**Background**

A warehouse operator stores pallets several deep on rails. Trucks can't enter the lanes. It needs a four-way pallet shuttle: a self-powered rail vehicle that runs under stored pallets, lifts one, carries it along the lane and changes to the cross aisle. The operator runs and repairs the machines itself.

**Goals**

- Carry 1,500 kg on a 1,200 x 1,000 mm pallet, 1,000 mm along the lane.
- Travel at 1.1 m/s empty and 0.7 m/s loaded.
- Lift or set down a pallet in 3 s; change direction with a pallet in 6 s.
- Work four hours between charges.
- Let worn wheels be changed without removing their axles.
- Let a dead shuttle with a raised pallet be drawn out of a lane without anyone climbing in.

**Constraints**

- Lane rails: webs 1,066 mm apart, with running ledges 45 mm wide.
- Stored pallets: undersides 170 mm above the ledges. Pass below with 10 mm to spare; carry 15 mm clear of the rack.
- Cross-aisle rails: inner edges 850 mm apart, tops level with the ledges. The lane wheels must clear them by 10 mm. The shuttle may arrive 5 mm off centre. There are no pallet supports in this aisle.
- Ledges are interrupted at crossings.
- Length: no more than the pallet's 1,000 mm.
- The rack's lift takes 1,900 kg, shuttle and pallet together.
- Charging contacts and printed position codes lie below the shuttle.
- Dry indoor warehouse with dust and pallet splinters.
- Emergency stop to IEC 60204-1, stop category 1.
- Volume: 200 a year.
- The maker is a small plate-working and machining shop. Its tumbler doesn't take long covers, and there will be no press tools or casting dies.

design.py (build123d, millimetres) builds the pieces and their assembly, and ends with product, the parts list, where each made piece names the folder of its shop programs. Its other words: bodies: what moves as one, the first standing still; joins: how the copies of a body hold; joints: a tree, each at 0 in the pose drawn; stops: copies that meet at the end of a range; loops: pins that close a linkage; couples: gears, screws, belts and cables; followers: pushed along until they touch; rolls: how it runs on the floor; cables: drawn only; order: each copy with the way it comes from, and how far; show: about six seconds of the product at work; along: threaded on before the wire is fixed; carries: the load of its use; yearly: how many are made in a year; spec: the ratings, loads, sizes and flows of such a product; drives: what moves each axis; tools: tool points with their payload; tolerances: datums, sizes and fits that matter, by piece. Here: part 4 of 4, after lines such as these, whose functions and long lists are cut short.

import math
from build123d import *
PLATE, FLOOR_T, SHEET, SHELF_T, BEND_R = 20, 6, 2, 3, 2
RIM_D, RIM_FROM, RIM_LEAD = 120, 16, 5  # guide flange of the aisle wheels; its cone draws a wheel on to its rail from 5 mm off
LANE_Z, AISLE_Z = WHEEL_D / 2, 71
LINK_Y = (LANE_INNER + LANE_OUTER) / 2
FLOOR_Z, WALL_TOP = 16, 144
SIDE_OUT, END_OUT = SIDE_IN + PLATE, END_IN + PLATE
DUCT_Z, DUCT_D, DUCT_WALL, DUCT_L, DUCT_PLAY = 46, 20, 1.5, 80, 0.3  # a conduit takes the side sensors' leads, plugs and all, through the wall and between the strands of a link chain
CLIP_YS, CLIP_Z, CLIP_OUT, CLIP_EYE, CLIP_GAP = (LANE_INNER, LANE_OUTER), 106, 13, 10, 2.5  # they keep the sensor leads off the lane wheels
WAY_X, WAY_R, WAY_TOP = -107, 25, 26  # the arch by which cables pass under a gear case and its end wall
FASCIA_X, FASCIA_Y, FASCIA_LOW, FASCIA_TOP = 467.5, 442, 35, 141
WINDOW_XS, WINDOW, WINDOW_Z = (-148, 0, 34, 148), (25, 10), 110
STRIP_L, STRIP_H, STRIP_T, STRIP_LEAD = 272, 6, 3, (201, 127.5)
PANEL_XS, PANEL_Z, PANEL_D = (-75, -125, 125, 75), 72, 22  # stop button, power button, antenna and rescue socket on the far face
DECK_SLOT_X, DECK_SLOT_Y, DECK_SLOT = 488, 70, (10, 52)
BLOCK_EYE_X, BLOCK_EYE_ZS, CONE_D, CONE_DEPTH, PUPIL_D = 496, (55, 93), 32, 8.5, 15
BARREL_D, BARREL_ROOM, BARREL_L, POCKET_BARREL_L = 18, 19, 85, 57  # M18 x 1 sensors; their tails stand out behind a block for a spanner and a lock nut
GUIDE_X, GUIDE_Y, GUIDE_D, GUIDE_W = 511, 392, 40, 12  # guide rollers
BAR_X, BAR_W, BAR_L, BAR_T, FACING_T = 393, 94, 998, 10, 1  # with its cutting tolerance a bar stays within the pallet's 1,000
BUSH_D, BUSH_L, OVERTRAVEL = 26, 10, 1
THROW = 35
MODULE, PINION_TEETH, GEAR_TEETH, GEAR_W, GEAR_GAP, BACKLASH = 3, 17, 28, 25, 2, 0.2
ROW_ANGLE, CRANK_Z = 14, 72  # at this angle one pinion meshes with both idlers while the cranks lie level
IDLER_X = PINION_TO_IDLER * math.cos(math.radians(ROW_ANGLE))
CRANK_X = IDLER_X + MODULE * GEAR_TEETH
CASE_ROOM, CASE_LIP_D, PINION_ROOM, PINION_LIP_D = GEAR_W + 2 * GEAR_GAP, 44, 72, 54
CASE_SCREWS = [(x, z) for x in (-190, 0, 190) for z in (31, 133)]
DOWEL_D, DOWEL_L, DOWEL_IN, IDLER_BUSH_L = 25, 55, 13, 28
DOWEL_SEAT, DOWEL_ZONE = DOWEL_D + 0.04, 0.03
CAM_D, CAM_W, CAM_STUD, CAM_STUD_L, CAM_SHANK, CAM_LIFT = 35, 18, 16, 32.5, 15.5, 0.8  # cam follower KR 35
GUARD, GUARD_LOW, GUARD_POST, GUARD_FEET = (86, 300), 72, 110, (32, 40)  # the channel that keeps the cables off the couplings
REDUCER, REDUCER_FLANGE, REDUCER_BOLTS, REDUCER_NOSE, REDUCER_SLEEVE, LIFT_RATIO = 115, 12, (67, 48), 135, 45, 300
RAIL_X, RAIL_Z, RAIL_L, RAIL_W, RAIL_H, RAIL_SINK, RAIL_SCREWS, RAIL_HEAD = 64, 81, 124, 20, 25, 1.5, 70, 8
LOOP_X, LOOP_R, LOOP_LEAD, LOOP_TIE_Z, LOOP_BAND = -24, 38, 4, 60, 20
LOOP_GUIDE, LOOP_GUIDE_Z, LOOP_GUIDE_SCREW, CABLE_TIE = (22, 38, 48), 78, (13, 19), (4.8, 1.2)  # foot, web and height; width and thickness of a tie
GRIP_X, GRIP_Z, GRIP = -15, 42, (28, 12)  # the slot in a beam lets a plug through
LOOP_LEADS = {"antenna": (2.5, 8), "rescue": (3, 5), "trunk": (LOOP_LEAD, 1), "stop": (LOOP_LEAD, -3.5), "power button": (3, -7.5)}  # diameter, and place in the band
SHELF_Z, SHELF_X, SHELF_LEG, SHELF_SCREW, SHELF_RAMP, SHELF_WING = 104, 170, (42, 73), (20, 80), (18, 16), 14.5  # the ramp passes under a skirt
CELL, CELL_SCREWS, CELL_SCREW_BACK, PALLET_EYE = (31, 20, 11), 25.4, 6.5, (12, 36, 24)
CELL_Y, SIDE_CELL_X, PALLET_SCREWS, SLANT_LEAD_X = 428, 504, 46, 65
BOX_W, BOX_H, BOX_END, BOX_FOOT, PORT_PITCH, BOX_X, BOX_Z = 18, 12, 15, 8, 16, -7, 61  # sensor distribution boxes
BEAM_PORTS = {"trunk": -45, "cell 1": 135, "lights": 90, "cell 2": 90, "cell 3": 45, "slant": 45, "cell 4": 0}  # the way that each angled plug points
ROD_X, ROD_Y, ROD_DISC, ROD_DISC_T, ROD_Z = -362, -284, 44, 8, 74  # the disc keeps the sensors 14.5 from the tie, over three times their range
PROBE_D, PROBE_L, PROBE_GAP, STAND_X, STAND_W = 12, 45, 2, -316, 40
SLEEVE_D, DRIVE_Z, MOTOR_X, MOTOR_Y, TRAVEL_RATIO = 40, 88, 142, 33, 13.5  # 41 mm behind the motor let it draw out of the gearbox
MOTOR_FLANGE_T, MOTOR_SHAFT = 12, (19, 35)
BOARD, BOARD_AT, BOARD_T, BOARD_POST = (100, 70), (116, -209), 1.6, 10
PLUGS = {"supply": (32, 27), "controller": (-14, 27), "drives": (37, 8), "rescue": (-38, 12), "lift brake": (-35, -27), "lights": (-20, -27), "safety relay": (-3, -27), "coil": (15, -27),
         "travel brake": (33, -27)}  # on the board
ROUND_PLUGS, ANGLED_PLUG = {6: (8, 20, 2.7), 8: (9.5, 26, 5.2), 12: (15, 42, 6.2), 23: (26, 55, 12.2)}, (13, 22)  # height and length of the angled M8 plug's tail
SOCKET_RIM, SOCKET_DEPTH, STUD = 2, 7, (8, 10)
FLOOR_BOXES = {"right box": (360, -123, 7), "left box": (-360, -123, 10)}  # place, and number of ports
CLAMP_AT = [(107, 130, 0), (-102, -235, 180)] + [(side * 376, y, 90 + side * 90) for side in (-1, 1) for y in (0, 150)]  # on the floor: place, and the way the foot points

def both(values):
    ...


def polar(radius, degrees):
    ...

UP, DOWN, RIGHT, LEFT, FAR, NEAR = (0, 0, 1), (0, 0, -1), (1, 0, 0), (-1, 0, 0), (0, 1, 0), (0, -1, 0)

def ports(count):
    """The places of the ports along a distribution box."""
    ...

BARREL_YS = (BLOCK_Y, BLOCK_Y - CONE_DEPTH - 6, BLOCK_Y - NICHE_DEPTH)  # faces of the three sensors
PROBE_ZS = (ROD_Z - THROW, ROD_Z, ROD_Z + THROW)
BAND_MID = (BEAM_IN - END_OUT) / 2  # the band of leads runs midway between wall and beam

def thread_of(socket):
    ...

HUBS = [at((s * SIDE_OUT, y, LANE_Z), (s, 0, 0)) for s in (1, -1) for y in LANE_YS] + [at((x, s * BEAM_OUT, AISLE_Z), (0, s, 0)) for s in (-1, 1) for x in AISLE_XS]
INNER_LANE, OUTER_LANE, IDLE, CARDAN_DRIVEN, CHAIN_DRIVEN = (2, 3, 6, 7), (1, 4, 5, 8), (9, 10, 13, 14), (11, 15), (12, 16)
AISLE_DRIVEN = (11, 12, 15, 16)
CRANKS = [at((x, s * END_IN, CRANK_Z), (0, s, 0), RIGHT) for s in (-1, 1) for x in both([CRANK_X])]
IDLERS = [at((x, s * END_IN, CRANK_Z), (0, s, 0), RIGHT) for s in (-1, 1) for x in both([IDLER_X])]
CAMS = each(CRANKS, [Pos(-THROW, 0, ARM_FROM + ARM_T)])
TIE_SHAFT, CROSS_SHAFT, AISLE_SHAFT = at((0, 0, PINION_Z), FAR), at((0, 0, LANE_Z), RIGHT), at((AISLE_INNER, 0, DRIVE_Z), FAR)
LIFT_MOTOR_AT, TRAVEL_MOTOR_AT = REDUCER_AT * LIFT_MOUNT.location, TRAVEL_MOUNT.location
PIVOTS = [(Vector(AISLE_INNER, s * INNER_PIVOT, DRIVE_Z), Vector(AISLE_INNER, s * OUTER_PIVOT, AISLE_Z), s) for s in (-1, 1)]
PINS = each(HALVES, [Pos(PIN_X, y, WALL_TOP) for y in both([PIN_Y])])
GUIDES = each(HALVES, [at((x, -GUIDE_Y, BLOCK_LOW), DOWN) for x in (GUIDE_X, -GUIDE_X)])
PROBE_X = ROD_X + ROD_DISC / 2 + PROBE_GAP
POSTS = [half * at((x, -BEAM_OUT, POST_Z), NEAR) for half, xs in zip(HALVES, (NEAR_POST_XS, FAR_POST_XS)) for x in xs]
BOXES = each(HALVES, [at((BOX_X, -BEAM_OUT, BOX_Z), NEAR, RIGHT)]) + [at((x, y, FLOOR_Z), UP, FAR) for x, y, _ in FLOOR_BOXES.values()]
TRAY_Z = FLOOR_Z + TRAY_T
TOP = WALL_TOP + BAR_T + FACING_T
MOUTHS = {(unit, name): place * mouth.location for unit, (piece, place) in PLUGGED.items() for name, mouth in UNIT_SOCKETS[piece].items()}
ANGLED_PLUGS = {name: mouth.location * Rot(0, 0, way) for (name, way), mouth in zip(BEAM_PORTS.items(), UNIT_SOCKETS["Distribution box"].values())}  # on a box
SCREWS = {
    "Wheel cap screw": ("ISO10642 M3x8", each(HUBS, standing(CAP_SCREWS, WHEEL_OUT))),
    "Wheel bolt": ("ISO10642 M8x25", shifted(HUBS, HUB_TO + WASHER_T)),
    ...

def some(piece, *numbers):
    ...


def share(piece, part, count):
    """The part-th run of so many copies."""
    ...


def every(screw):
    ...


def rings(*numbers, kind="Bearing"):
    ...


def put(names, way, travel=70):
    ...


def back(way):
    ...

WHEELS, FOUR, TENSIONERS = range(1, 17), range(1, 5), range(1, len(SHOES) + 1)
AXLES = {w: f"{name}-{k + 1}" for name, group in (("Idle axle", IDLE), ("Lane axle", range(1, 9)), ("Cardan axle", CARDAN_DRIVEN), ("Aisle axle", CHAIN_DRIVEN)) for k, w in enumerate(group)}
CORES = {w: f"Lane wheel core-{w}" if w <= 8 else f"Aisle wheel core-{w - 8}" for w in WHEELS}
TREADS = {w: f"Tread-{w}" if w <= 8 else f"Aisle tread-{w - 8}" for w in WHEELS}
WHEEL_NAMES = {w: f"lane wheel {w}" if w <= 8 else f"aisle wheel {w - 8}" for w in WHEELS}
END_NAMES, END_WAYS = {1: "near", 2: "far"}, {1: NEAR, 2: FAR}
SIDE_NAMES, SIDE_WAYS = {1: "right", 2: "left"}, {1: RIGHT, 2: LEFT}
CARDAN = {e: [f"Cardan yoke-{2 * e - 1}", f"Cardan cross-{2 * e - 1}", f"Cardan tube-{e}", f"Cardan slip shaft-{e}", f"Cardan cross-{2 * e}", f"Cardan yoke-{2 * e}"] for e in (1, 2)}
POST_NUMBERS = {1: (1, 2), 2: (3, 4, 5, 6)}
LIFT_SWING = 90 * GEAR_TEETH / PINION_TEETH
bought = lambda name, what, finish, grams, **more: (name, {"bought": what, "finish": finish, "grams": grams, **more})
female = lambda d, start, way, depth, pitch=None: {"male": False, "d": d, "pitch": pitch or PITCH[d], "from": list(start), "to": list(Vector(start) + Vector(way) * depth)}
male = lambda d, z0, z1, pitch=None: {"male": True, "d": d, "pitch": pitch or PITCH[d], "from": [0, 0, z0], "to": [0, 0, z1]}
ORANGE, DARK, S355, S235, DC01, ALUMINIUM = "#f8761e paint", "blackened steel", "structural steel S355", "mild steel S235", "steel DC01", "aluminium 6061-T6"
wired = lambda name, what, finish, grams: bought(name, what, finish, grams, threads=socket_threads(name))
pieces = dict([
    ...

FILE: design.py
    bought("Board post", "hexagon spacer M3 x 10, male and female", "brass", 2, threads=[male(3, 0, -5), female(3, (0, 0, BOARD_POST), DOWN, 7)]),
    bought("Guard post", "hexagon spacer M5 x 110, male and female", "zinc steel", 46, threads=[male(5, 0, -FLOOR_T), female(5, (0, 0, GUARD_POST), DOWN, 11)]),
    bought("Light strip", "self-adhesive LED light strip 24 V 2 W in a diffuser", "#eaffea plastic", 8),
    bought("Stop button", "emergency stop button 22 mm, two break contacts, 24 V 3 A", "red plastic", 45, threads=[male(PANEL_D, 0, -14)]),
    bought("Power button", "latching push button 22 mm with key lock, changeover contact, 60 V 3 A", "chrome", 30, threads=[male(PANEL_D, 0, -14)]),
    bought("Rescue socket", "panel socket 22 mm with cap, three poles, 24 V 3 A", "black plastic", 25, threads=[male(PANEL_D, 0, -14)]),
    bought("Antenna", "panel antenna 2.4 and 5.8 GHz", "black plastic", 40, threads=[male(PANEL_D, 0, -14)]), bought("Panel nut", "panel nut M22 x 1.5", "nickel", 6, threads=[female(PANEL_D, (0, 0, 0), UP, 5)]),
    bought("Battery", "LiFePO4 battery pack 48 V 40 Ah with folding handles, protection board on CAN, thermistor and fused charge port", "blue paint", 20000), wired("Servo drive", "servo drive 48 V, 40 A rated, 110 A peak, 24 V logic supply, CAN, quick stop and safe torque off", "dark grey paint", 750),
    bought("Isolator", "bistable remote battery switch 80 V 125 A with lockable knob and fused control lead", "red plastic", 450), bought("Main fuse", "fuse 80 V 80 A in a holder", "black plastic", 90),
    bought("Charging contacts", "charging contact block, two poles, 80 V 40 A", "copper", 260), wired("Controller", "vehicle controller 24 V 5 W with CAN and radio", "light grey plastic", 380),
    wired("Converter", "DC converter 48 V to 24 V 100 W with input fuse", "aluminium", 300), bought("Contactor", "DC contactor 80 V 125 A with mirror contact, coil 24 V", "black plastic", 380),
    wired("Safety relay", "two-channel safety relay 24 V 2 W with monitored reset, feedback loop, one instant and three delayed (1 s) safety contacts", "yellow plastic", 190),
    wired("Precharge unit", "precharge unit 48 V, 47 ohm, with relay and voltage check, coil 24 V", "aluminium", 90), bought("Code reader", "2D code reader 24 V 3 W with its own lamp", "black plastic", 140),
    *[(name, {"bought": standard}) for name, (standard, _) in SCREWS.items()],
])
for name, finish in (("Lid screw", DARK), ("Skirt screw", DARK), ("Deck screw", DARK), ("Take-up screw", DARK), ("Take-up washer", DARK), ("Fascia screw", ORANGE)):
    pieces[name]["finish"] = finish

bodies = {
    "chassis": ["Floor plate-1"],
    "lifting frame": [
        *share("Beam", 1, 2), *share("Tie", 1, 2), *every("Tie screw"), "Signal rod-1", *share("Slot insert", 1, 4), *every("Insert screw"), *share("Guide shoe", 1, 2), *every("Guide shoe screw"),
        *share("Chain take-up", 1, 2), *share("Take-up washer", 1, 4), *every("Take-up screw"),
        *share("Bearing housing", 2, 8), *share("Housing screw", 2, 32), *share("Bearing outer ring", 2, 8), *share("Wheel bearing outer ring", 2, 8), *share("Aisle chain", 1, 2),
        "Near fascia-1", "Far fascia-1", *share("Fascia post", 1, len(POSTS)), *every("Fascia screw"), *share("Light strip", 1, 4), "Stop button-1", "Power button-1", "Antenna-1", "Rescue socket-1", *share("Panel nut", 1, 4),
        *share("Loop guide", 2, 2), *share("Cable tie", 2, 2), *share("Loop guide screw", 2, 4), *share("Angled plug", 1, 2 * len(BEAM_PORTS)),
        *share("Sensor shelf", 1, 2), *share("Shelf grommet", 1, 2), *share("Beam grommet", 1, 2), *every("Shelf screw"), *share("Photocell", 1, 8), *share("Sensor screw", 1, 12), *share("Slant sensor", 1, 2), *every("Slant sensor screw"), *share("Distribution box", 1, 2), *share("Unit screw", 1, 4)],
    "bars": [*(copy for piece in ("Bar", "Bar rib", "Grip facing", "Skirt") for copy in share(piece, 1, 2)), *share("Guide pin", 1, 4), *every("Bar screw"), *every("Skirt screw")],
    "cross shaft": ["Cross shaft-1", "Travel gearbox sleeve-1", "Key 100-2", *share("Key 40", 1, 2), *share("Twin sprocket", 1, 2), *share("Flange bearing ring", 1, 2), *some("Set screw", 5, 6, 19, 20)],
    "aisle shaft": ["Travel gearbox aisle shaft-1", *some("Cardan yoke", 1, 3), *some("Pinch screw", 1, 2, 5, 6)],
    "travel rotor": ["Travel rotor-1", "Travel gearbox input-1"],
    "lift shaft": [*share("Pinion shaft", 1, 2), "Tie shaft-1", *share("Coupling", 1, 2), *share("Key 63", 1, 4), "Key 100-1", "Lift reducer sleeve-1", *some("Set screw", 15, 16, 17, 18), *some("Bearing inner ring", 17, 18), *share("Pinion bearing inner ring", 1, 2)],
    "lift rotor": ["Lift rotor-1", "Lift reducer input-1"],
}
joins = []
hinge = lambda name, on, place, axis, moves=None, **more: {"name": name, "type": "hinge", "on": on, "moves": moves or name, "at": list(place.position if isinstance(place, Location) else place), "axis": list(axis), **more}
slide = lambda name, on, moves, place, axis, span, **more: {"name": name, "type": "slide", "on": on, "moves": moves, "at": list(place), "axis": list(axis), "range": span, **more}
joints = [
    hinge("lane travel", "chassis", CROSS_SHAFT, LEFT, "cross shaft"), hinge("aisle travel", "chassis", AISLE_SHAFT, FAR, "aisle shaft"), hinge("travel rotor", "chassis", TRAVEL_MOTOR_AT, FAR),
    hinge("lift shaft", "chassis", TIE_SHAFT, FAR, range=[-LIFT_SWING, LIFT_SWING]), hinge("lift rotor", "chassis", LIFT_MOTOR_AT, LEFT),
    slide("wheel change", "chassis", "lifting frame", (RAIL_X, RAIL_SINK - END_OUT - RAIL_H, RAIL_Z), UP, [-THROW, THROW]),
    slide("pallet lift", "chassis", "bars", PINS[1].position, UP, [0, THROW + OVERTRAVEL])]
couples = [
    {"follows": "travel rotor", "drive": "lane travel", "ratio": TRAVEL_RATIO, "between": ["Travel gearbox input-1", "Travel gearbox sleeve-1"], "unit": True},
    {"follows": "aisle travel", "drive": "lane travel", "ratio": 1, "between": ["Travel gearbox aisle shaft-1", "Travel gearbox sleeve-1"], "unit": True},
    {"follows": "lift rotor", "drive": "lift shaft", "ratio": LIFT_RATIO, "between": ["Lift reducer input-1", "Lift reducer sleeve-1"], "unit": True}]
followers = [{"joint": "pallet lift", "between": ["Bar-1", "Tie-1"], "toward": -1}]
stops = [{"joint": "pallet lift", "at": 0, "between": ["Bar-1", "Rest block-3"]}, {"joint": "pallet lift", "at": THROW + OVERTRAVEL, "between": ["Guide pin-2", "Keeper screw-2"]}]
loops = []

for w in WHEELS:
    name = WHEEL_NAMES[w]
    bodies[name] = [AXLES[w], CORES[w], TREADS[w], *(f"{piece}-{w}" for piece in ("Wheel cap", "Wheel washer", "Wheel bolt", "Key 20", "Circlip", "Wheel bearing inner ring", "Bearing inner ring")), *share("Wheel cap screw", w, 4)]
    joints.append(hinge(name, "chassis" if w <= 8 else "lifting frame", HUBS[w - 1], LEFT if w <= 8 else FAR))
    joins += [[TREADS[w], CORES[w], "overmould"], [f"Circlip-{w}", AXLES[w], "snap"]]
    joins += [[f"{kind} {ring} ring-{w}", seat_in, "press"] for kind in ("Wheel bearing", "Bearing") for ring, seat_in in (("inner", AXLES[w]), ("outer", f"Bearing housing-{w}"))]

for k, lane, outer, aisle in zip(FOUR, INNER_LANE, OUTER_LANE, AISLE_DRIVEN):
    end = (k + 1) // 2
    bodies[WHEEL_NAMES[lane]] += [f"Twin sprocket-{k + 2}", f"Key 25-{lane}", f"Set screw-{k + 6}"]
    bodies[WHEEL_NAMES[outer]] += [f"Lane sprocket-{k}", f"Key 25-{outer}", f"Set screw-{k}"]
    bodies[WHEEL_NAMES[aisle]] += [f"Aisle sprocket-{k}", f"Key 20-{k + 16}", f"Set screw-{k + 10}"]
    bodies[f"idler {k}"] = [f"Idler gear-{k}", f"Idler bush-{k}"]
    bodies[f"crank {k}"] = [*(f"{piece}-{k}" for piece in ("Crank shaft", "Crank gear", "Crank arm", "Cam follower stud", "Crank bearing inner ring", "Case bearing inner ring")), f"Key 22-{k}", f"Key 25-{k + 8}"]
    bodies[f"cam roller {k}"], bodies[f"guide roller {k}"] = [f"Cam follower roller-{k}"], [f"Guide roller-{k}"]
    joints += [hinge(f"idler {k}", "chassis", IDLERS[k - 1], FAR), hinge(f"crank {k}", "chassis", CRANKS[k - 1], FAR),
               hinge(f"cam roller {k}", f"crank {k}", CAMS[k - 1], FAR), hinge(f"guide roller {k}", "chassis", GUIDES[k - 1], UP)]
    couples += [{"follows": WHEEL_NAMES[lane], "drive": "lane travel", "between": some("Twin sprocket", k + 2, end), "belt": f"Lane chain-{k}"},
                {"follows": WHEEL_NAMES[outer], "drive": WHEEL_NAMES[lane], "between": [f"Lane sprocket-{k}", f"Twin sprocket-{k + 2}"], "belt": f"Link chain-{k}"},
                {"follows": f"idler {k}", "drive": "lift shaft", "ratio": -PINION_TEETH / GEAR_TEETH, "between": [f"Idler gear-{k}", f"Pinion shaft-{end}"]},
                {"follows": f"crank {k}", "drive": f"idler {k}", "ratio": -1, "between": [f"Crank gear-{k}", f"Idler gear-{k}"]}]
    loops.append({"between": ["lifting frame", f"cam roller {k}"], "type": "slot", "at": list((CAMS[k - 1] * Pos(0, 0, CAM_LIFT + CAM_W / 2)).position), "axis": list(FAR), "along": list(RIGHT)})
    joins += [[a, b, "press"] for a, b in (
        (f"Idler bush-{k}", f"Idler gear-{k}"), (f"Idler pin-{k}", f"End wall-{end}"), (f"Crank gear-{k}", f"Crank shaft-{k}"), (f"Crank arm-{k}", f"Crank shaft-{k}"),
        (f"Crank bearing inner ring-{k}", f"Crank shaft-{k}"), (f"Crank bearing outer ring-{k}", f"End wall-{end}"), (f"Case bearing inner ring-{k}", f"Crank shaft-{k}"), (f"Crank seal-{k}", f"End wall-{end}"),
        (f"Guide bush-{k}", f"Rest block-{(1, 3, 4, 6)[k - 1]}"), (f"Corner pin-{k}", f"Side wall-{end}"), (f"Corner pin-{k}", f"End wall-{(1, 2, 2, 1)[k - 1]}"))]
    joins += [[f"Conduit-{k}", f"Side wall-{end}", "glue"], [f"Light strip-{k}", f"{END_NAMES[end].title()} fascia-1", "glue"], [f"Cable tie-{k}", f"Loop guide-{k}", "tie"]]
joins += [[f"Tensioner shoe-{k}", f"Tensioner hub-{k}", "press"] for k in TENSIONERS]

for e, (inner, outer, _) in zip((1, 2), PIVOTS):
    end, wheel = END_NAMES[e], WHEEL_NAMES[CARDAN_DRIVEN[e - 1]]
    links = [f"{end} {link}" for link in ("inner cross", "cardan tube", "slip shaft", "outer cross")]
    bodies.update({link: [copy] for link, copy in zip(links, CARDAN[e][1:5])})
    bodies[wheel] += [CARDAN[e][5], *share("Pinch screw", 2 * e, 2)]
    # A cardan joint bends 45 degrees as sold; the frame's stroke asks for less than the 20 given here
    joints += [hinge(links[0], "aisle shaft", inner, UP, range=[-20, 20]), hinge(links[1], links[0], inner, RIGHT, range=[-20, 20]),
               slide(links[2], links[1], links[2], (inner + outer) / 2, (outer - inner).normalized(), [-2, 8]), hinge(links[3], links[2], outer, RIGHT, range=[-20, 20])]
    loops += [{"between": [links[3], wheel], "at": list(outer + Vector(0, 0, z)), "axis": list(UP)} for z in both([14])]  # its two trunnions
    couples.append({"follows": WHEEL_NAMES[CHAIN_DRIVEN[e - 1]], "drive": wheel, "between": some("Aisle sprocket", 2 * e, 2 * e - 1), "belt": f"Aisle chain-{e}"})
    joins += [[CARDAN[e][0], "Travel gearbox aisle shaft-1", "clamp"], [CARDAN[e][5], f"Cardan axle-{e}", "clamp"], [f"Bar rib-{e}", f"Bar-{e}", "weld"]]
    joins += [[f"Reader hood-{e}", f"Reader block-{e}", "glue"], [f"Sensor bezel-{e}", f"Sensor block-{e}", "glue"], [f"Shelf grommet-{e}", f"Sensor shelf-{e}", "snap"], [f"Beam grommet-{e}", f"Beam-{e}", "snap"]]
    joins += [[f"Grip facing-{e}", f"Bar-{e}", "glue"], [f"Bearing outer ring-{16 + e}", f"End wall-{e}", "press"]] + [[ring, f"Pinion shaft-{e}", "press"] for ring in (f"Bearing inner ring-{16 + e}", f"Pinion bearing inner ring-{e}")]


def hub_steps(row, out):
    """Housings, bearings and axles of one row of four wheels. No press force passes through balls: a wheel bearing goes on while its bare axle stands on its collar,
    and into the housing by its outer ring; the inboard bearing is pushed on both rings, with the collar and the housing's nose on a stepped anvil."""
    wheels = range(4 * row - 3, 4 * row + 1)
    return [*[group(f"axle {w}", [{"put": [AXLES[w]]}, put(rings(w, kind="Wheel bearing"), back(out), 150)]) for w in wheels],
            put(some("Bearing housing", *wheels), out), put(share("Housing screw", row, 16), back(out)), *[put(f"@axle {w}", out, 150) for w in wheels],
            put(rings(*wheels), back(out), 100), put(some("Circlip", *wheels), back(out), 90)]


def crank_steps(k):
    """The arm is pressed on while the shaft stands on its collar, so that no bearing takes the force."""
    return [{"put": [f"Crank shaft-{k}"]}, put(f"Key 25-{k + 8}", RIGHT, 12), put(f"Crank arm-{k}", END_WAYS[(k + 1) // 2])]


def gearbox_steps(e):
    out, inward, pair = END_WAYS[e], back(END_WAYS[e]), (2 * e - 1, 2 * e)
    steps = [
        {"put": [f"End wall-{e}"]}, put(rings(*pair, kind="Crank bearing"), inward), put(rings(16 + e), inward), put(some("Idler pin", *pair), inward), put(some("Crank seal", *pair), out), *[put(f"@crank {k}", out, 90) for k in pair],
        put(some("Key 22", *pair), RIGHT, 12), put(some("Crank gear", *pair), inward), *[put(f"@idler {k}", inward) for k in pair], put(f"Pinion shaft-{e}", inward),
        put(rings(e, kind="Pinion bearing"), inward, 220), put(rings(*pair, kind="Case bearing"), inward), put(f"Gear case-{e}", inward, 250), put(share("Case screw", e, 6), inward),
        put(some("Cam follower stud", *pair) + some("Cam follower roller", *pair), out), put(f"Guide bar-{e}", out), put(share("Rail screw", e, 2), out),
        put(f"Loop guide-{e}", out), put(share("Loop guide screw", e, 2), out)]
    if e == 1:
        steps += [put("Key 100-1", UP), put(["Lift reducer-1", "Lift reducer input-1", "Lift reducer sleeve-1"], inward, 200), put(every("Reducer screw"), inward, 120),
                  put(["Lift motor-1", "Lift rotor-1"], LEFT), put(every("Lift motor screw"), LEFT, 190)]
    else:
        steps.append(put(every("Case plug"), inward))
    return steps + [put(f"Key 63-{e}", UP), put(f"Coupling-{e}", inward, 80), put(f"Set screw-{12 + 3 * e}", UP)]


def side_steps(s):
    out, inward, pair = SIDE_WAYS[s], back(SIDE_WAYS[s]), (2 * s - 1, 2 * s)
    return [{"put": [f"Side wall-{s}"]}, *hub_steps(s, out), put(share("Key 25", s, 4), UP), put(some("Lane sprocket", *pair) + share("Twin sprocket", s + 1, 2), inward), put(some("Set screw", *pair) + share("Set screw", s + 3, 2), UP),
            put(some("Rest block", 3 * s - 2, 3 * s), inward), put(some("Rest screw", 6 * s - 5, 6 * s - 4, 6 * s - 1, 6 * s), out), put(some("Guide bush", *pair), UP),
            *[put(f"@tensioner {k}", inward) for k in TENSIONERS[4 * s - 4:4 * s]], put(share("Shoe screw", s, 4), inward), put(some("Conduit", *pair) + share("Lead clip", s, 4), out, 90)]


def beam_steps(e):
    out, inward, pair = END_WAYS[e], back(END_WAYS[e]), (2 * e - 1, 2 * e)
    return [{"put": [f"Beam-{e}"]}, *hub_steps(e + 2, out), put(some("Key 20", *(k + 16 for k in pair)), UP), put(some("Aisle sprocket", *pair), inward, 90), put(some("Set screw", *(k + 10 for k in pair)), UP),
            put([f"Chain take-up-{e}", f"Guide shoe-{e}"], inward), put(some("Take-up washer", *pair), out), put(some("Take-up screw", *pair) + some("Guide shoe screw", *pair), out),
            {"put": [f"Aisle chain-{e}"], "in_place": "wound"}, put(some("Slot insert", *pair), out), put(share("Insert screw", e, 4), out), put(f"Beam grommet-{e}", out),
            put(f"Loop guide-{e + 2}", inward), put(share("Loop guide screw", e + 2, 2), inward)]

def corner_steps(piece, trim, e, sensors, nuts, roller):
    rear = back(END_WAYS[e])
    return [{"put": [f"{piece}-{e}"]}, put(f"{trim}-{e}", END_WAYS[e]), put(sensors, rear, 90), put(some("Corner sensor nut", *nuts), rear), put([f"Guide roller stud-{roller}", f"Guide roller-{roller}"], DOWN)]


def bar_steps(s):
    """A facing is a wear part; it goes on over the screws."""
    return [group(f"bar weldment {s}", [{"put": [f"Bar-{s}"]}, put(f"Bar rib-{s}", DOWN)]), {"put": [f"@bar weldment {s}"]},
            put(share("Guide pin", s, 2), DOWN), put(share("Bar screw", s, 2), UP), put(f"Grip facing-{s}", UP)]


def plug_in(*units):
    """The M8 plugs on the tops of these units."""
    sockets_m8 = [unit for unit, name in MOUTHS if thread_of(name) == 8]
    return put([f"Plug-{number}" for number, unit in enumerate(sockets_m8, 1) if unit in units], UP, 20)


group = lambda name, steps: {"group": name, "steps": steps}
drop_in = lambda names, ahead: {"put": names, "path": [[0, ahead, 0], [0, 0, 150]]}  # down from above, then along -y into its place
order = [
    {"put": ["Floor plate-1"]}, put([*share("Cable clamp", 1, len(CLAMP_AT)), *share("Wear strip", 1, 2), "Code reader-1"], UP), put(every("Clamp screw") + every("Wear strip screw") + some("Unit screw", 9, 10), UP),
    put(some("Travel gearbox", 1) + [f"Travel gearbox {part}-1" for part in ("input", "sleeve", "aisle shaft")], UP), put(share("Floor screw", 7, 4), DOWN),
    group("cross shaft", [{"put": ["Cross shaft-1"]}, put("Key 100-2", UP)]), put("@cross shaft", LEFT, 980), put(share("Key 40", 1, 2), UP),
    *[put(f"Twin sprocket-{s}", SIDE_WAYS[s], 120) for s in (1, 2)], *[put(CARDAN[e], END_WAYS[e], 300) for e in (1, 2)], put(some("Set screw", 5, 6) + some("Pinch screw", 1, 2, 5, 6), UP),
    *[group(f"idler {k}", [{"put": [f"Idler gear-{k}"]}, put(f"Idler bush-{k}", FAR)]) for k in FOUR], *[group(f"crank {k}", crank_steps(k)) for k in FOUR],
    *[group(f"tensioner {k}", [{"put": [f"Tensioner hub-{k}"]}, put(f"Tensioner shoe-{k}", SIDE_WAYS[(k + 3) // 4])]) for k in TENSIONERS],
    group("near gearbox", gearbox_steps(1)), put("@near gearbox", NEAR, 370), put(share("Floor screw", 1, 8), DOWN),
    group("tie shaft", [{"put": ["Tie shaft-1"]}, put(some("Key 63", 3, 4), UP)]), put("@tie shaft", FAR, 470),
    group("far gearbox", gearbox_steps(2)), put("@far gearbox", FAR, 370), put(share("Floor screw", 2, 8), DOWN), put(some("Set screw", 16, 17), UP),
    drop_in(["Travel motor-1", "Travel rotor-1"], MOTOR_SHAFT[1] + 3), drop_in(every("Travel motor screw"), 212)]
for s, out in SIDE_WAYS.items():
    order += [
        group(f"{SIDE_NAMES[s]} side", side_steps(s)), put(f"@{SIDE_NAMES[s]} side", out, 130), put(share("Corner screw", s, 4) + share("Corner pin", s, 2), out), put(share("Floor screw", 7 - s, 4), DOWN),
        put([f"Flange bearing-{s}", f"Flange bearing ring-{s}"], out), put(share("Flange bearing screw", s, 2), out), put(f"Set screw-{18 + s}", UP),
        {"put": share("Lane chain", s, 2), "in_place": "wound"}, {"put": share("Link chain", s, 2), "in_place": "wound"},
        put(f"Rest block-{3 * s - 1}", UP), put(f"Side shelf-{s}", UP), put(some("Rest screw", 6 * s - 3, 6 * s - 2), out),
        put([f"Photocell-{8 + s}", *share("Pallet sensor", s, 2)], UP), put(share("Sensor screw", s + 2, 6), UP)]
order += [
    put("Sensor stand-1", UP, 130), put(some("Foot screw", 1, 2), UP, 130), put(share("Height sensor", 1, 3), LEFT, 30), put(share("Sensor nut", 1, 3), LEFT, 30), put(share("Sensor nut", 2, 3), RIGHT, 30),
    put(["Distribution box-3", "Long distribution box-1", *share("Guard post", 1, 4)], UP, 140), put(share("Unit screw", 2, 4), UP, 130), plug_in(*FLOOR_BOXES)]
for e, out in END_WAYS.items():
    order += [
        group(f"{END_NAMES[e]} beam", beam_steps(e)), put(f"@{END_NAMES[e]} beam", out, 140), put(share("Pinch screw", 2 * e, 2), UP), {"put": some("Cable tie", e, e + 2), "in_place": "tied"},
        put(f"Sensor shelf-{e}", out), put(f"Shelf grommet-{e}", UP), put(share("Shelf screw", e, 2), out), put(share("Photocell", e, 4), UP), put(f"Slant sensor-{e}", UP), put(share("Sensor screw", e, 6) + share("Slant sensor screw", e, 2), UP),
        put(f"Distribution box-{e}", out), put(share("Unit screw", e, 2) + some("Fascia post", *POST_NUMBERS[e]), out), put(share("Angled plug", e, len(BEAM_PORTS)), out)]
order += [put("Tie-1", UP), group("left tie", [{"put": ["Tie-2"]}, put("Signal rod-1", DOWN)]), put("@left tie", UP, 90)]
for e, out in END_WAYS.items():
    order += [
        put(share("Tie screw", e, 4), out),
        group(f"sensor corner {e}", corner_steps("Sensor block", "Sensor bezel", e, share("Corner sensor", e, 2), (3 * e - 2, 3 * e - 1), 2 * e - 1)), put(f"@sensor corner {e}", SIDE_WAYS[e]),
        group(f"reader corner {e}", corner_steps("Reader block", "Reader hood", e, f"Pocket sensor-{e}", (3 * e,), 2 * e)), put(f"@reader corner {e}", back(SIDE_WAYS[e]))]
order += [put(share("Block screw", s, 4), out) for s, out in SIDE_WAYS.items()]
for row, out in zip(FOUR, (RIGHT, LEFT, NEAR, FAR)):
    order.append(put(share("Key 20", row, 4), UP, 12))
    for w in range(4 * row - 3, 4 * row + 1):
        order += [group(WHEEL_NAMES[w], [{"put": [CORES[w]]}, {"put": [TREADS[w]], "in_place": "poured"}]), put(f"@{WHEEL_NAMES[w]}", out)]
    order += [put(share(piece, row, 4), out) for piece in ("Wheel washer", "Wheel bolt", "Wheel cap")] + [put(share("Wheel cap screw", row, 16), out)]
order += [
    group("electrics", [{"put": ["Electrics tray-1"]}, put(["Controller-1", "Safety relay-1", "Converter-1", "Precharge unit-1", "Contactor-1", *share("Board post", 1, 4)], UP, 110), put(every("Tray unit screw"), UP, 110),
                        put("Interface board-1", UP, 110), put(every("Board screw"), UP, 110)]),
    put("@electrics", UP, 140), put(every("Tray screw"), UP, 140), put("Cardan guard-1", UP, 140), put(some("Foot screw", 3, 4), UP, 140),
    put([*share("Servo drive", 1, 2), "Isolator-1", "Main fuse-1", "Charging contacts-1"], UP, 140), put(every("Unit screw")[10:], UP, 140),
    plug_in("controller", "relay", "converter", "precharge", "drive 1", "drive 2"), put("Antenna plug-1", UP, 30), put(["Motor plug-1", "Encoder plug-1"], FAR, 20),
    {"put": ["Motor plug-2"], "path": [[-10, 0, 0], [0, 0, 130]]}, {"put": ["Encoder plug-2"], "path": [[-10, 0, 0], [0, 12, 0], [0, 0, 130]]},
    put("Shaft guard-1", UP), put(every("Foot screw")[4:], UP), put("Battery-1", UP, 140), put(every("Battery screw"), UP, 140),
    group("far fascia", [{"put": ["Far fascia-1"]}, put(["Stop button-1", "Power button-1", "Antenna-1", "Rescue socket-1"], FAR), put(share("Panel nut", 1, 4), NEAR)]),
    put("Near fascia-1", NEAR, 90), put("@far fascia", FAR, 90)]
for e in (1, 2):
    order += [put(some("Fascia screw", *POST_NUMBERS[e]) + share("Light strip", e, 2), END_WAYS[e]), put(f"Side cover-{e}", SIDE_WAYS[e], 150)]
order += [
    put(every("Fascia screw")[len(POSTS):] + every("Deck screw"), UP), *[group(f"{side} bar", bar_steps(s)) for s, side in SIDE_NAMES.items()],
    group("bars", [{"put": ["@right bar"]}, *[put(f"Skirt-{e}", out) for e, out in END_WAYS.items()], put("@left bar", LEFT), *[put(share("Skirt screw", e, 4), out) for e, out in END_WAYS.items()]]),
    put("@bars", UP, 90), *[put(share("Keeper screw", s, 2), out, 100) for s, out in SIDE_WAYS.items()],
    put(share("Lid ledge", 1, 2), UP), put(every("Ledge screw"), UP), put("Lid-1", UP), put(every("Lid screw"), UP)]


def cable(d, finish, *corners):
    """A cable through corners that are rounded to 3.5 diameters. A body's name among them carries those that follow; from one body to the next it hangs free."""
    body, spots = "chassis", []
    for c in corners:
        body, spots = (c, spots) if isinstance(c, str) else (body, spots + [(body, Vector(c))])
    ways = [(b - a).normalized() for (_, a), (_, b) in zip(spots, spots[1:])]
    through = [(*spots[0], ways[0])]
    for (before, _), (on, p), (after, _), a, b in zip(spots, spots[1:], spots[2:], ways, ways[1:]):
        reach = 3.5 * d * math.tan(math.radians(a.get_angle(b)) / 2)
        through += [(on, p - a * reach, a)] * (before == on) + [(on, p + b * reach, b)] * (after == on) if reach > 1 else [(on, p, b)]
    return {"d": d, "finish": finish, "through": [[on, list(p), list(way)] for on, p, way in through + [(*spots[-1], ways[-1])]]}


def plug(name, rise, off=0):
    """The foot of a plug on the interface board, and the point above it where its lead turns. off: the place of one of two leads."""
    x, y = BOARD_AT[0] + PLUGS[name][0] + off, BOARD_AT[1] + PLUGS[name][1]
    return (x, y, TRAY_Z + BOARD_POST + BOARD_T), (x, y, rise)


def out_of(unit, socket, reach):
    """The floor of a socket, and the point beyond its plug where the lead turns."""
    return [tuple((MOUTHS[unit, socket] * Pos(0, 0, z)).position) for z in (-SOCKET_DEPTH, reach)]


def into(unit, socket, reach):
    return out_of(unit, socket, reach)[::-1]


def port(name, reach):
    """Where a lead turns toward its angled plug on a beam, and the tail of that plug."""
    spots = [(BOXES[0] * ANGLED_PLUGS[name] * Pos(x, 0, ANGLED_PLUG[0])).position for x in (reach, ANGLED_PLUG[1])]
    return [(p.X, -p.Y, p.Z) for p in spots]


def to_beam(s, name, start, out, *outside):
    """Along the floor from y = start, under the gear case and up the fixed guide; then the rolling loop, down the guide on the beam, and through the grommet to y = out.
    outside: the way on, as on the near beam."""
    d, w = LOOP_LEADS[name]
    lane, plane, top = WAY_X - w, END_OUT + BAND_MID + w, LOOP_TIE_Z + (CABLE_TIE[0] + THROW) / 2 + 3.5 * d
    fixed, moving = (LOOP_X + u for u in both([LOOP_R]))
    turn_about = lambda *corners: [(-s * x, s * y, z) for x, y, z in corners]
    return (*turn_about((lane, start, ON_FLOOR[d]), (lane, plane, ON_FLOOR[d]), (fixed, plane, ON_FLOOR[d]), (fixed, plane, top)),
            "lifting frame", *turn_about((moving, plane, top), (moving, plane, GRIP_Z), (GRIP_X + w, plane, GRIP_Z), (GRIP_X + w, out, GRIP_Z), *outside))


RED, BLACK, GREY, SERVO_LEAD, ENCODER_LEAD, YELLOW = "red rubber", "black rubber", "grey rubber", "orange rubber", "green rubber", "yellow rubber"
ON_FLOOR = {d: FLOOR_Z + d / 2 + 0.2 for d in (2.5, 3, 4, 6, 9, 12)}  # the middle of a cable that lies on the floor
PROBE_TAIL, LEAD_PITCH, OVER_BOX = PROBE_X + PROBE_L, 3.5, 67  # at this height the leads to a box on the floor pass under a lowered tie
# Supply rails
#   48 V, 40 A rated (it never travels and lifts at once) and 110 A peak on 10 mm2: battery > main fuse > isolator > contactor > both servo drives > battery.
#   The power button on the far face opens and shuts the isolator, which takes no current once it has switched; the converter hangs behind it, so off is off.
#   The precharge unit lies across the contactor: it fills the drives' capacitors through 47 ohm, 1 A, and passes the coil current on at 90 % of the battery's voltage.
#   Charging, 20 A on a two-core cable: contacts > the battery's charge port, which has its own 25 A fuse and stays dead until it senses the charger.
#   24 V, 2.6 A: converter, fed between isolator and contactor through its own 4 A fuse > 3.15 A fuse on the interface board > safety relay, and controller > code reader, distribution boxes > every sensor.
#   24 V, 0.7 A: converter > 1.5 A fuse on the interface board > the logic of both drives and their encoders, which stay alive with the contactor open.
# Drives and inputs
#   Travel motor (40 A, 110 A peak, on 6 mm2) and its encoder: servo drive 1. Lift motor (limited to its rated 20 A, on 2.5 mm2) and its encoder: servo drive 2.
#   Both drives, and the battery's protection board with its charge, current and temperature: CAN from the controller.
#   Stop button: its two break contacts are the two channels of the safety relay. Its instant contact starts the drives' quick stop, 0.7 s from full speed with a pallet (stop category 1).
#   After 1 s two more contacts work safe torque off in both drives, and a third cuts the board's rail SAFE. One yellow lead to each drive carries both signals.
#   The relay comes back only on a reset that the operator gives through the controller, and only if the contactor's mirror contact shows it open.
#   Contactor coil, travel brake, lift brake: one switch each on the interface board, all three fed from the rail SAFE; each decays against a 24 V clamp. No two plugs on the board are alike.
#   Rescue socket on the far face: 24 V from outside lifts either brake of a dead shuttle, so that it can be towed; it reaches neither contactor nor drives.
#   Light strips: the board's fourth switch, by way of the controller's trunk cables and the boxes on the beams. The leads that roll in the loops are of continuous-flex grade.
cables = [
    # 48 V
    cable(7, RED, (-35, 77, 137), (60, 77, 137), (60, 77, 58)),
    cable(7, RED, (60, 127, 54), (60, 175, 54)),
    cable(7, RED, (76, 175, 76), (76, 151, 76), (76, 95, 143), (76, -62, 144), (200, -224, 143), (200, -224, 94)),
    cable(7, RED, (204, -196, 89), (218, -196, 111), (231, -205, 135), (309, -253, 133), (309, -253, 92)),
    cable(7, RED, (200, -196, 94), (200, -196, 133), (90, -146, 133), (-50, -146, 135), (-107, -153, 135), (-107, -153, 92)),
    cable(7, BLACK, (-35, -22, 137), (60, -38, 137), (99, -65, 136), (215, -70, 140), (290, -215, 143), (331, -253, 140), (331, -253, 92)),
    cable(7, BLACK, (-35, -38, 137), (-5, -38, 137), (-5, -124, 137), (-107, -131, 137), (-107, -131, 92)),
    cable(9, BLACK, (287, 208, 24), (255, 208, ON_FLOOR[9]), (215, 208, ON_FLOOR[9]), (165, 253.5, 27), (-39, 253.5, 27)),
    cable(3, RED, (196, -224, 88), (184, -215, 88), (186, -170, 92), (190, -125, 100), (177, -110, 100), (177, -110, 88)),
    cable(3, BLACK, (177, -84, 88), (177, -84, 125), (100, -56, 125), (55, -48, 133), (-15, -48, 146), (-35, -48, 141)),
    cable(3, BLACK, (-35, 85, 137), (0, 90, 137), (44, 184, 127), (44, 184, 86)),
    cable(3, RED, (197, -221, 87), (191, -205, 87), (194, -174, 87), (201, -165, 44), (202, -150, 44)),
    cable(3, RED, (200, -192, 87), (201, -174, 87), (208, -165, 44), (209, -150, 44)),
    # The interface board
    cable(4, RED, *plug("supply", 122), *into("converter", "output", 42)),
    cable(5, GREY, *plug("controller", 115), *into("controller", "board", 45)),
    cable(4, GREY, *plug("lights", 112), *into("controller", "lights", 42)),
    cable(4, YELLOW, *plug("safety relay", 122), *into("relay", "board", 42)),
    cable(4, GREY, *plug("coil", 100), (175, -175, 104), (196, -135, 108), *into("precharge", "coil in", 52)),
    cable(4, GREY, *plug("travel brake", 112), (190, -165, 118), (222, -110, 122), (222, -55, 134), (222, 140, 134), (208, 173, 134), (208, 173, 102)),
    cable(4, GREY, *plug("lift brake", 125), (68, -155, 140), (40, -146, 145), (-80, -147, 145), (-245, -160, 142), (-245, -160, 102)),
    cable(3, RED, *plug("drives", 100, 4), (225, -216, 127), *into("drive 1", "logic", 43)),
    cable(3, RED, *plug("drives", 115, -4), (90, -163, 122), (45, -137, 131), (-70, -137, 132), *into("drive 2", "logic", 44)),
    cable(3, GREY, *plug("rescue", 62), (60, -150, 62), (58, -107, 54), (51, -65, ON_FLOOR[3]), (76, -39, ON_FLOOR[3]), (76, 38, ON_FLOOR[3]), *to_beam(1, "rescue", 70, 418, (50, 420, 44), (66, 424, 54), (70, 424, 64))),
    # The stop circuit
    cable(4, GREY, (211, -186, 70), (211, -169, 70), (211, -166, 100), *into("precharge", "coil out", 46)),
    cable(3, YELLOW, (184, -186, 76), (184, -172, 76), (165, -160, 100), (160, -140, 120), *into("relay", "mirror", 40)),
    cable(4, YELLOW, *out_of("relay", "drive 1", 46), (228, -150, 127), *into("drive 1", "stop", 44)),
    cable(4, YELLOW, *out_of("relay", "drive 2", 52), (45, -122, 134), (-20, -130, 144), (-100, -138, 145), *into("drive 2", "stop", 54)),
    cable(4, YELLOW, *out_of("relay", "stop", 41), (100, -64, 118), (60, -55, 112), (66, -35, ON_FLOOR[4]), (66, 43, ON_FLOOR[4]), *to_beam(1, "stop", 77, 419, (-52, 419, 42), (-66, 423, 52), (-70, 424, 64))),
    cable(3, GREY, (87, 215, 24), (93, 222, 20), *to_beam(1, "power button", 240, 414, (-58, 413, 45), (-78, 416, 52), (-110, 424, 56), (-119, 424, 65))),
    # Motors
    cable(12, SERVO_LEAD, (207, 183, 74), (207, 183, ON_FLOOR[12]), (326, 140, ON_FLOOR[12]), (329, -30, ON_FLOOR[12]), *into("drive 1", "motor", 72)),
    cable(6, ENCODER_LEAD, (207, 162, 74), (207, 162, ON_FLOOR[6]), (309, 120, ON_FLOOR[6]), (309, -30, ON_FLOOR[6]), *into("drive 1", "encoder", 62)),
    cable(9, SERVO_LEAD, (-265, -161, 95), (-298, -161, 95), *into("drive 2", "motor", 100)),
    cable(6, ENCODER_LEAD, (-300, -211, 88), (-324, -211, 88), *into("drive 2", "encoder", 124)),
    # The controller
    cable(4, GREY, *out_of("controller", "drive 1", 60), (228, -128, 132), *into("drive 1", "CAN", 45)),
    cable(4, GREY, *out_of("controller", "drive 2", 52), (45, -132, 138), (-20, -138, 141), (-100, -143, 146), *into("drive 2", "CAN", 60)),
    cable(4, GREY, (-35, -8, 137), (10, -8, 145), (45, -60, 146), *into("controller", "battery", 62)),
    cable(4, GREY, (12, 170, 24), (16, 140, ON_FLOOR[4]), (16, 20, ON_FLOOR[4]), (50, -62, ON_FLOOR[4]), (52, -66, 120), *into("controller", "reader", 50)),
    cable(4, GREY, *out_of("right box", 4, 40), (328, -107, 70), (322, -107, 128), (228, -104, 128), *into("controller", "right box", 58)),
    cable(4, GREY, *out_of("left box", 6, 40), (-337, -122, 70), (-337, -135, ON_FLOOR[4]), (-314, -176, ON_FLOOR[4]), (-75, -172, ON_FLOOR[4]), (46, -122, ON_FLOOR[4]), (48, -120, 111), *into("controller", "left box", 41)),
    cable(4, BLACK, *out_of("controller", "near beam", 41), (47, -140, 111), (48, -140, ON_FLOOR[4]), *to_beam(-1, "trunk", 195, 427, *port("trunk", 29))),
    cable(4, BLACK, *out_of("controller", "far beam", 42), (62, -70, 108), (68, -45, 70), (71, -35, ON_FLOOR[4]), (71, 40, ON_FLOOR[4]), *to_beam(1, "trunk", 73, 427, *port("trunk", 29))),
    cable(2.5, BLACK, *out_of("controller", "antenna", 30), (81, -55, 98), (80, -40, ON_FLOOR[2.5]), (80, 36, ON_FLOOR[2.5]), *to_beam(1, "antenna", 67, 412, (55, 412, 45), (78, 414, 52), (110, 424, 56), (119, 424, 65))),
    # The height sensors
    cable(3, GREY, (PROBE_TAIL, ROD_Y, PROBE_ZS[0]), (-280, ROD_Y, PROBE_ZS[0]), (-282, -250, 34), (-340, -200, 36), (-343, -175, 67), *into("left box", 3, 37)),
    cable(3, GREY, (PROBE_TAIL, ROD_Y, PROBE_ZS[1]), (-281, ROD_Y, PROBE_ZS[1]), (-285, -260, 53), (-334, -225, 50), (-340, -160, 66), *into("left box", 4, 37)),
    cable(3, GREY, (PROBE_TAIL, ROD_Y, PROBE_ZS[2]), (-281, ROD_Y, PROBE_ZS[2]), (-283, -258, 109), (-338, -240, 100), (-342, -140, 72), *into("left box", 5, 37))]
for s in (-1, 1):
    # The sensors and light strips of a beam
    on_beam = lambda *corners: ("lifting frame", *[(-s * x, s * y, z) for x, y, z in corners])
    cables += [
        cable(3, GREY, *on_beam((WINDOW_XS[0], CELL_Y, SHELF_Z), (WINDOW_XS[0], CELL_Y, 91), (-70, 428, 91), *port("cell 1", 30))),
        cable(3, GREY, *on_beam((WINDOW_XS[1], CELL_Y, SHELF_Z), (WINDOW_XS[1], CELL_Y, 98), *port("cell 2", 26))),
        cable(3, GREY, *on_beam((WINDOW_XS[2], CELL_Y, SHELF_Z), (WINDOW_XS[2], CELL_Y, 90), *port("cell 3", 30))),
        cable(3, GREY, *on_beam((WINDOW_XS[3], CELL_Y, SHELF_Z), (WINDOW_XS[3], CELL_Y, 66), (105, 425, 52), (80, 427, 55), *port("cell 4", 25))),
        cable(3, GREY, *on_beam((WINDOW_XS[2] + CELL[0] / 2, CELL_Y, 122), (SLANT_LEAD_X, CELL_Y, 122), (SLANT_LEAD_X, CELL_Y, 96), *port("slant", 30))),
        cable(2, GREY, *on_beam((-STRIP_LEAD[0], FASCIA_Y, STRIP_LEAD[1]), (-STRIP_LEAD[0], 431, STRIP_LEAD[1]), (-180, 433, 100), (-160, 435, 96), (-50, 433, 95), *port("lights", 31))),
        cable(2, GREY, *on_beam((STRIP_LEAD[0], FASCIA_Y, STRIP_LEAD[1]), (STRIP_LEAD[0], 431, STRIP_LEAD[1]), (180, 433, 100), (160, 435, 96), (-8, 436, 95), *port("lights", 30)))]
for s, box in ((-1, "left box"), (1, "right box")):
    # The sensors under a side cover: their leads pass through the clips, then side by side through a conduit. Each has its end, its clip, its place in that, and its start.
    leads = [(-1, CLIP_YS[0], 270, [(SIDE_CELL_X, -CELL[0] / 2, 98), (SIDE_CELL_X, -102, 100)])]
    leads += [(way, CLIP_YS[0], 90 + 90 * way, [(DECK_SLOT_X, way * (DECK_SLOT_Y + PALLET_EYE[1] / 2), 110), (DECK_SLOT_X, way * 105, 110)]) for way in (-1, 1)]
    tails = ((-s, 180, BARREL_YS[0] - BARREL_L, BLOCK_EYE_ZS[0], 90), (-s, 0, BARREL_YS[1] - BARREL_L, BLOCK_EYE_ZS[1], 93), (s, 0, BARREL_YS[2] - POCKET_BARREL_L, BLOCK_EYE_ZS[1], 93))
    leads += [(way, CLIP_YS[1], spot, [(BLOCK_EYE_X, way * y, z), (BLOCK_EYE_X, way * (y - 12), z)] + [(483, way * 342, rise)] * (rise != z)) for way, spot, y, z, rise in tails]
    box_x, box_y, count = FLOOR_BOXES[box]
    for end in (-1, 1):
        for k, (way, clip, spot, start) in enumerate(lead for lead in leads if lead[0] == end):
            (u, v), onward = polar(2.5, spot), math.copysign(1, LINK_Y - clip)
            eye, lane, y, z = SIDE_OUT + CLIP_OUT + u, 368 + LEAD_PITCH * k, way * (LINK_Y + LEAD_PITCH * (k - 1.5)), DUCT_Z - 3
            number = k if way < 0 else count - 1 - k
            duct = [(eye, way * (clip - onward * 20), CLIP_Z + v), (eye, y, CLIP_Z + v), (eye, y, z), (lane, y, z)]
            floor = [(lane, y, ON_FLOOR[3]), (lane, -24, ON_FLOOR[3]), (lane, -24, OVER_BOX)] if way > 0 else [(lane, y, OVER_BOX)]
            beside = [(lane, box_y + ports(count)[number] + way * 14, OVER_BOX)] * (k > 0)
            cables.append(cable(3, GREY, *[(s * x, y, z) for x, y, z in start + duct + floor + beside], *into(box, number, OVER_BOX - FLOOR_Z - BOX_H - SOCKET_RIM)))


def dowelled(depth):
    """The joint face of a gearbox and the seats of its two idler pins are the datums of both its halves."""
    seats = [[x, CRANK_Z, depth] for x in both([IDLER_X])]
    return {"general": "ISO 2768-mK", "datums": [[CRANK_X, CASE_SCREWS[1][1], 0], *seats], "features": [{"at": spot, "size": "H7", "position": DOWEL_ZONE, "ra": 0.8} for spot in seats]}


PAYLOAD = 1500
TOUCH_DOWN = -math.degrees(math.asin((AISLE_Z - RIM_D / 2) / THROW)) * GEAR_TEETH / PINION_TEETH  # the flanges of the aisle wheels reach the level of the lane rail
product = {
    "name": "Four-way pallet shuttle", "yearly": 200, "pieces": pieces, "bodies": bodies, "joins": joins, "joints": joints, "stops": stops, "loops": loops, "couples": couples, "followers": followers,
    # Travel: 4.8 N m x 13.5 x 0.92, three times that at peak; 222 rpm is 1.23 m/s.
    # Lift: rated as its reducer; its servo drive limits the peak to 2.4 N m x 300 x 0.7; 330 N m lift the pallet at mid-stroke; 2.5 s a stroke.
    "drives": [{"joint": "lane travel", "by": ["Travel motor-1", "Travel rotor-1"], "rated": 60, "peak": 179, "speed": 1333, "brake": True},
               {"joint": "lift shaft", "by": ["Lift motor-1", "Lift rotor-1"], "rated": 350, "peak": 500, "speed": 60, "brake": True}],
    "tools": [{"on": f"Grip facing-{s}", "at": [way[0] * BAR_X, 0, TOP], "payload_kg": PAYLOAD / 2} for s, way in SIDE_WAYS.items()],
    # With the frame down it also rolls along x, on the aisle wheels; only the lane is given here
    "rolls": {"along": list(FAR), "wheels": [[WHEEL_NAMES[w], TREADS[w]] for w in range(1, 9)], "driven_by": WHEEL_NAMES[2]},
    "carries": [{"on": share("Grip facing", 1, 2), "newtons": round(9.81 * PAYLOAD)}],
    "cables": cables, "order": order, "tolerances": {"End wall": dowelled(DOWEL_IN / 2), "Gear case": dowelled(-CASE_ROOM - DOWEL_IN / 2)},
    "show": [{"move": {"lane travel": 540}, "seconds": 1.2}, {"move": {"lift shaft": LIFT_SWING}, "seconds": 1}, {"move": {"lane travel": 0}, "seconds": 1.2},
             {"move": {"lift shaft": TOUCH_DOWN}, "seconds": 1.6}, {"light": True, "seconds": 0.4}, {"move": {"lift shaft": 0}, "seconds": 0.8}],
    "spec": {"size": [2 * GUIDE_X + GUIDE_D, BAR_L, TOP], "grams": 330000, "volts": 48, "watts": 2250},
}
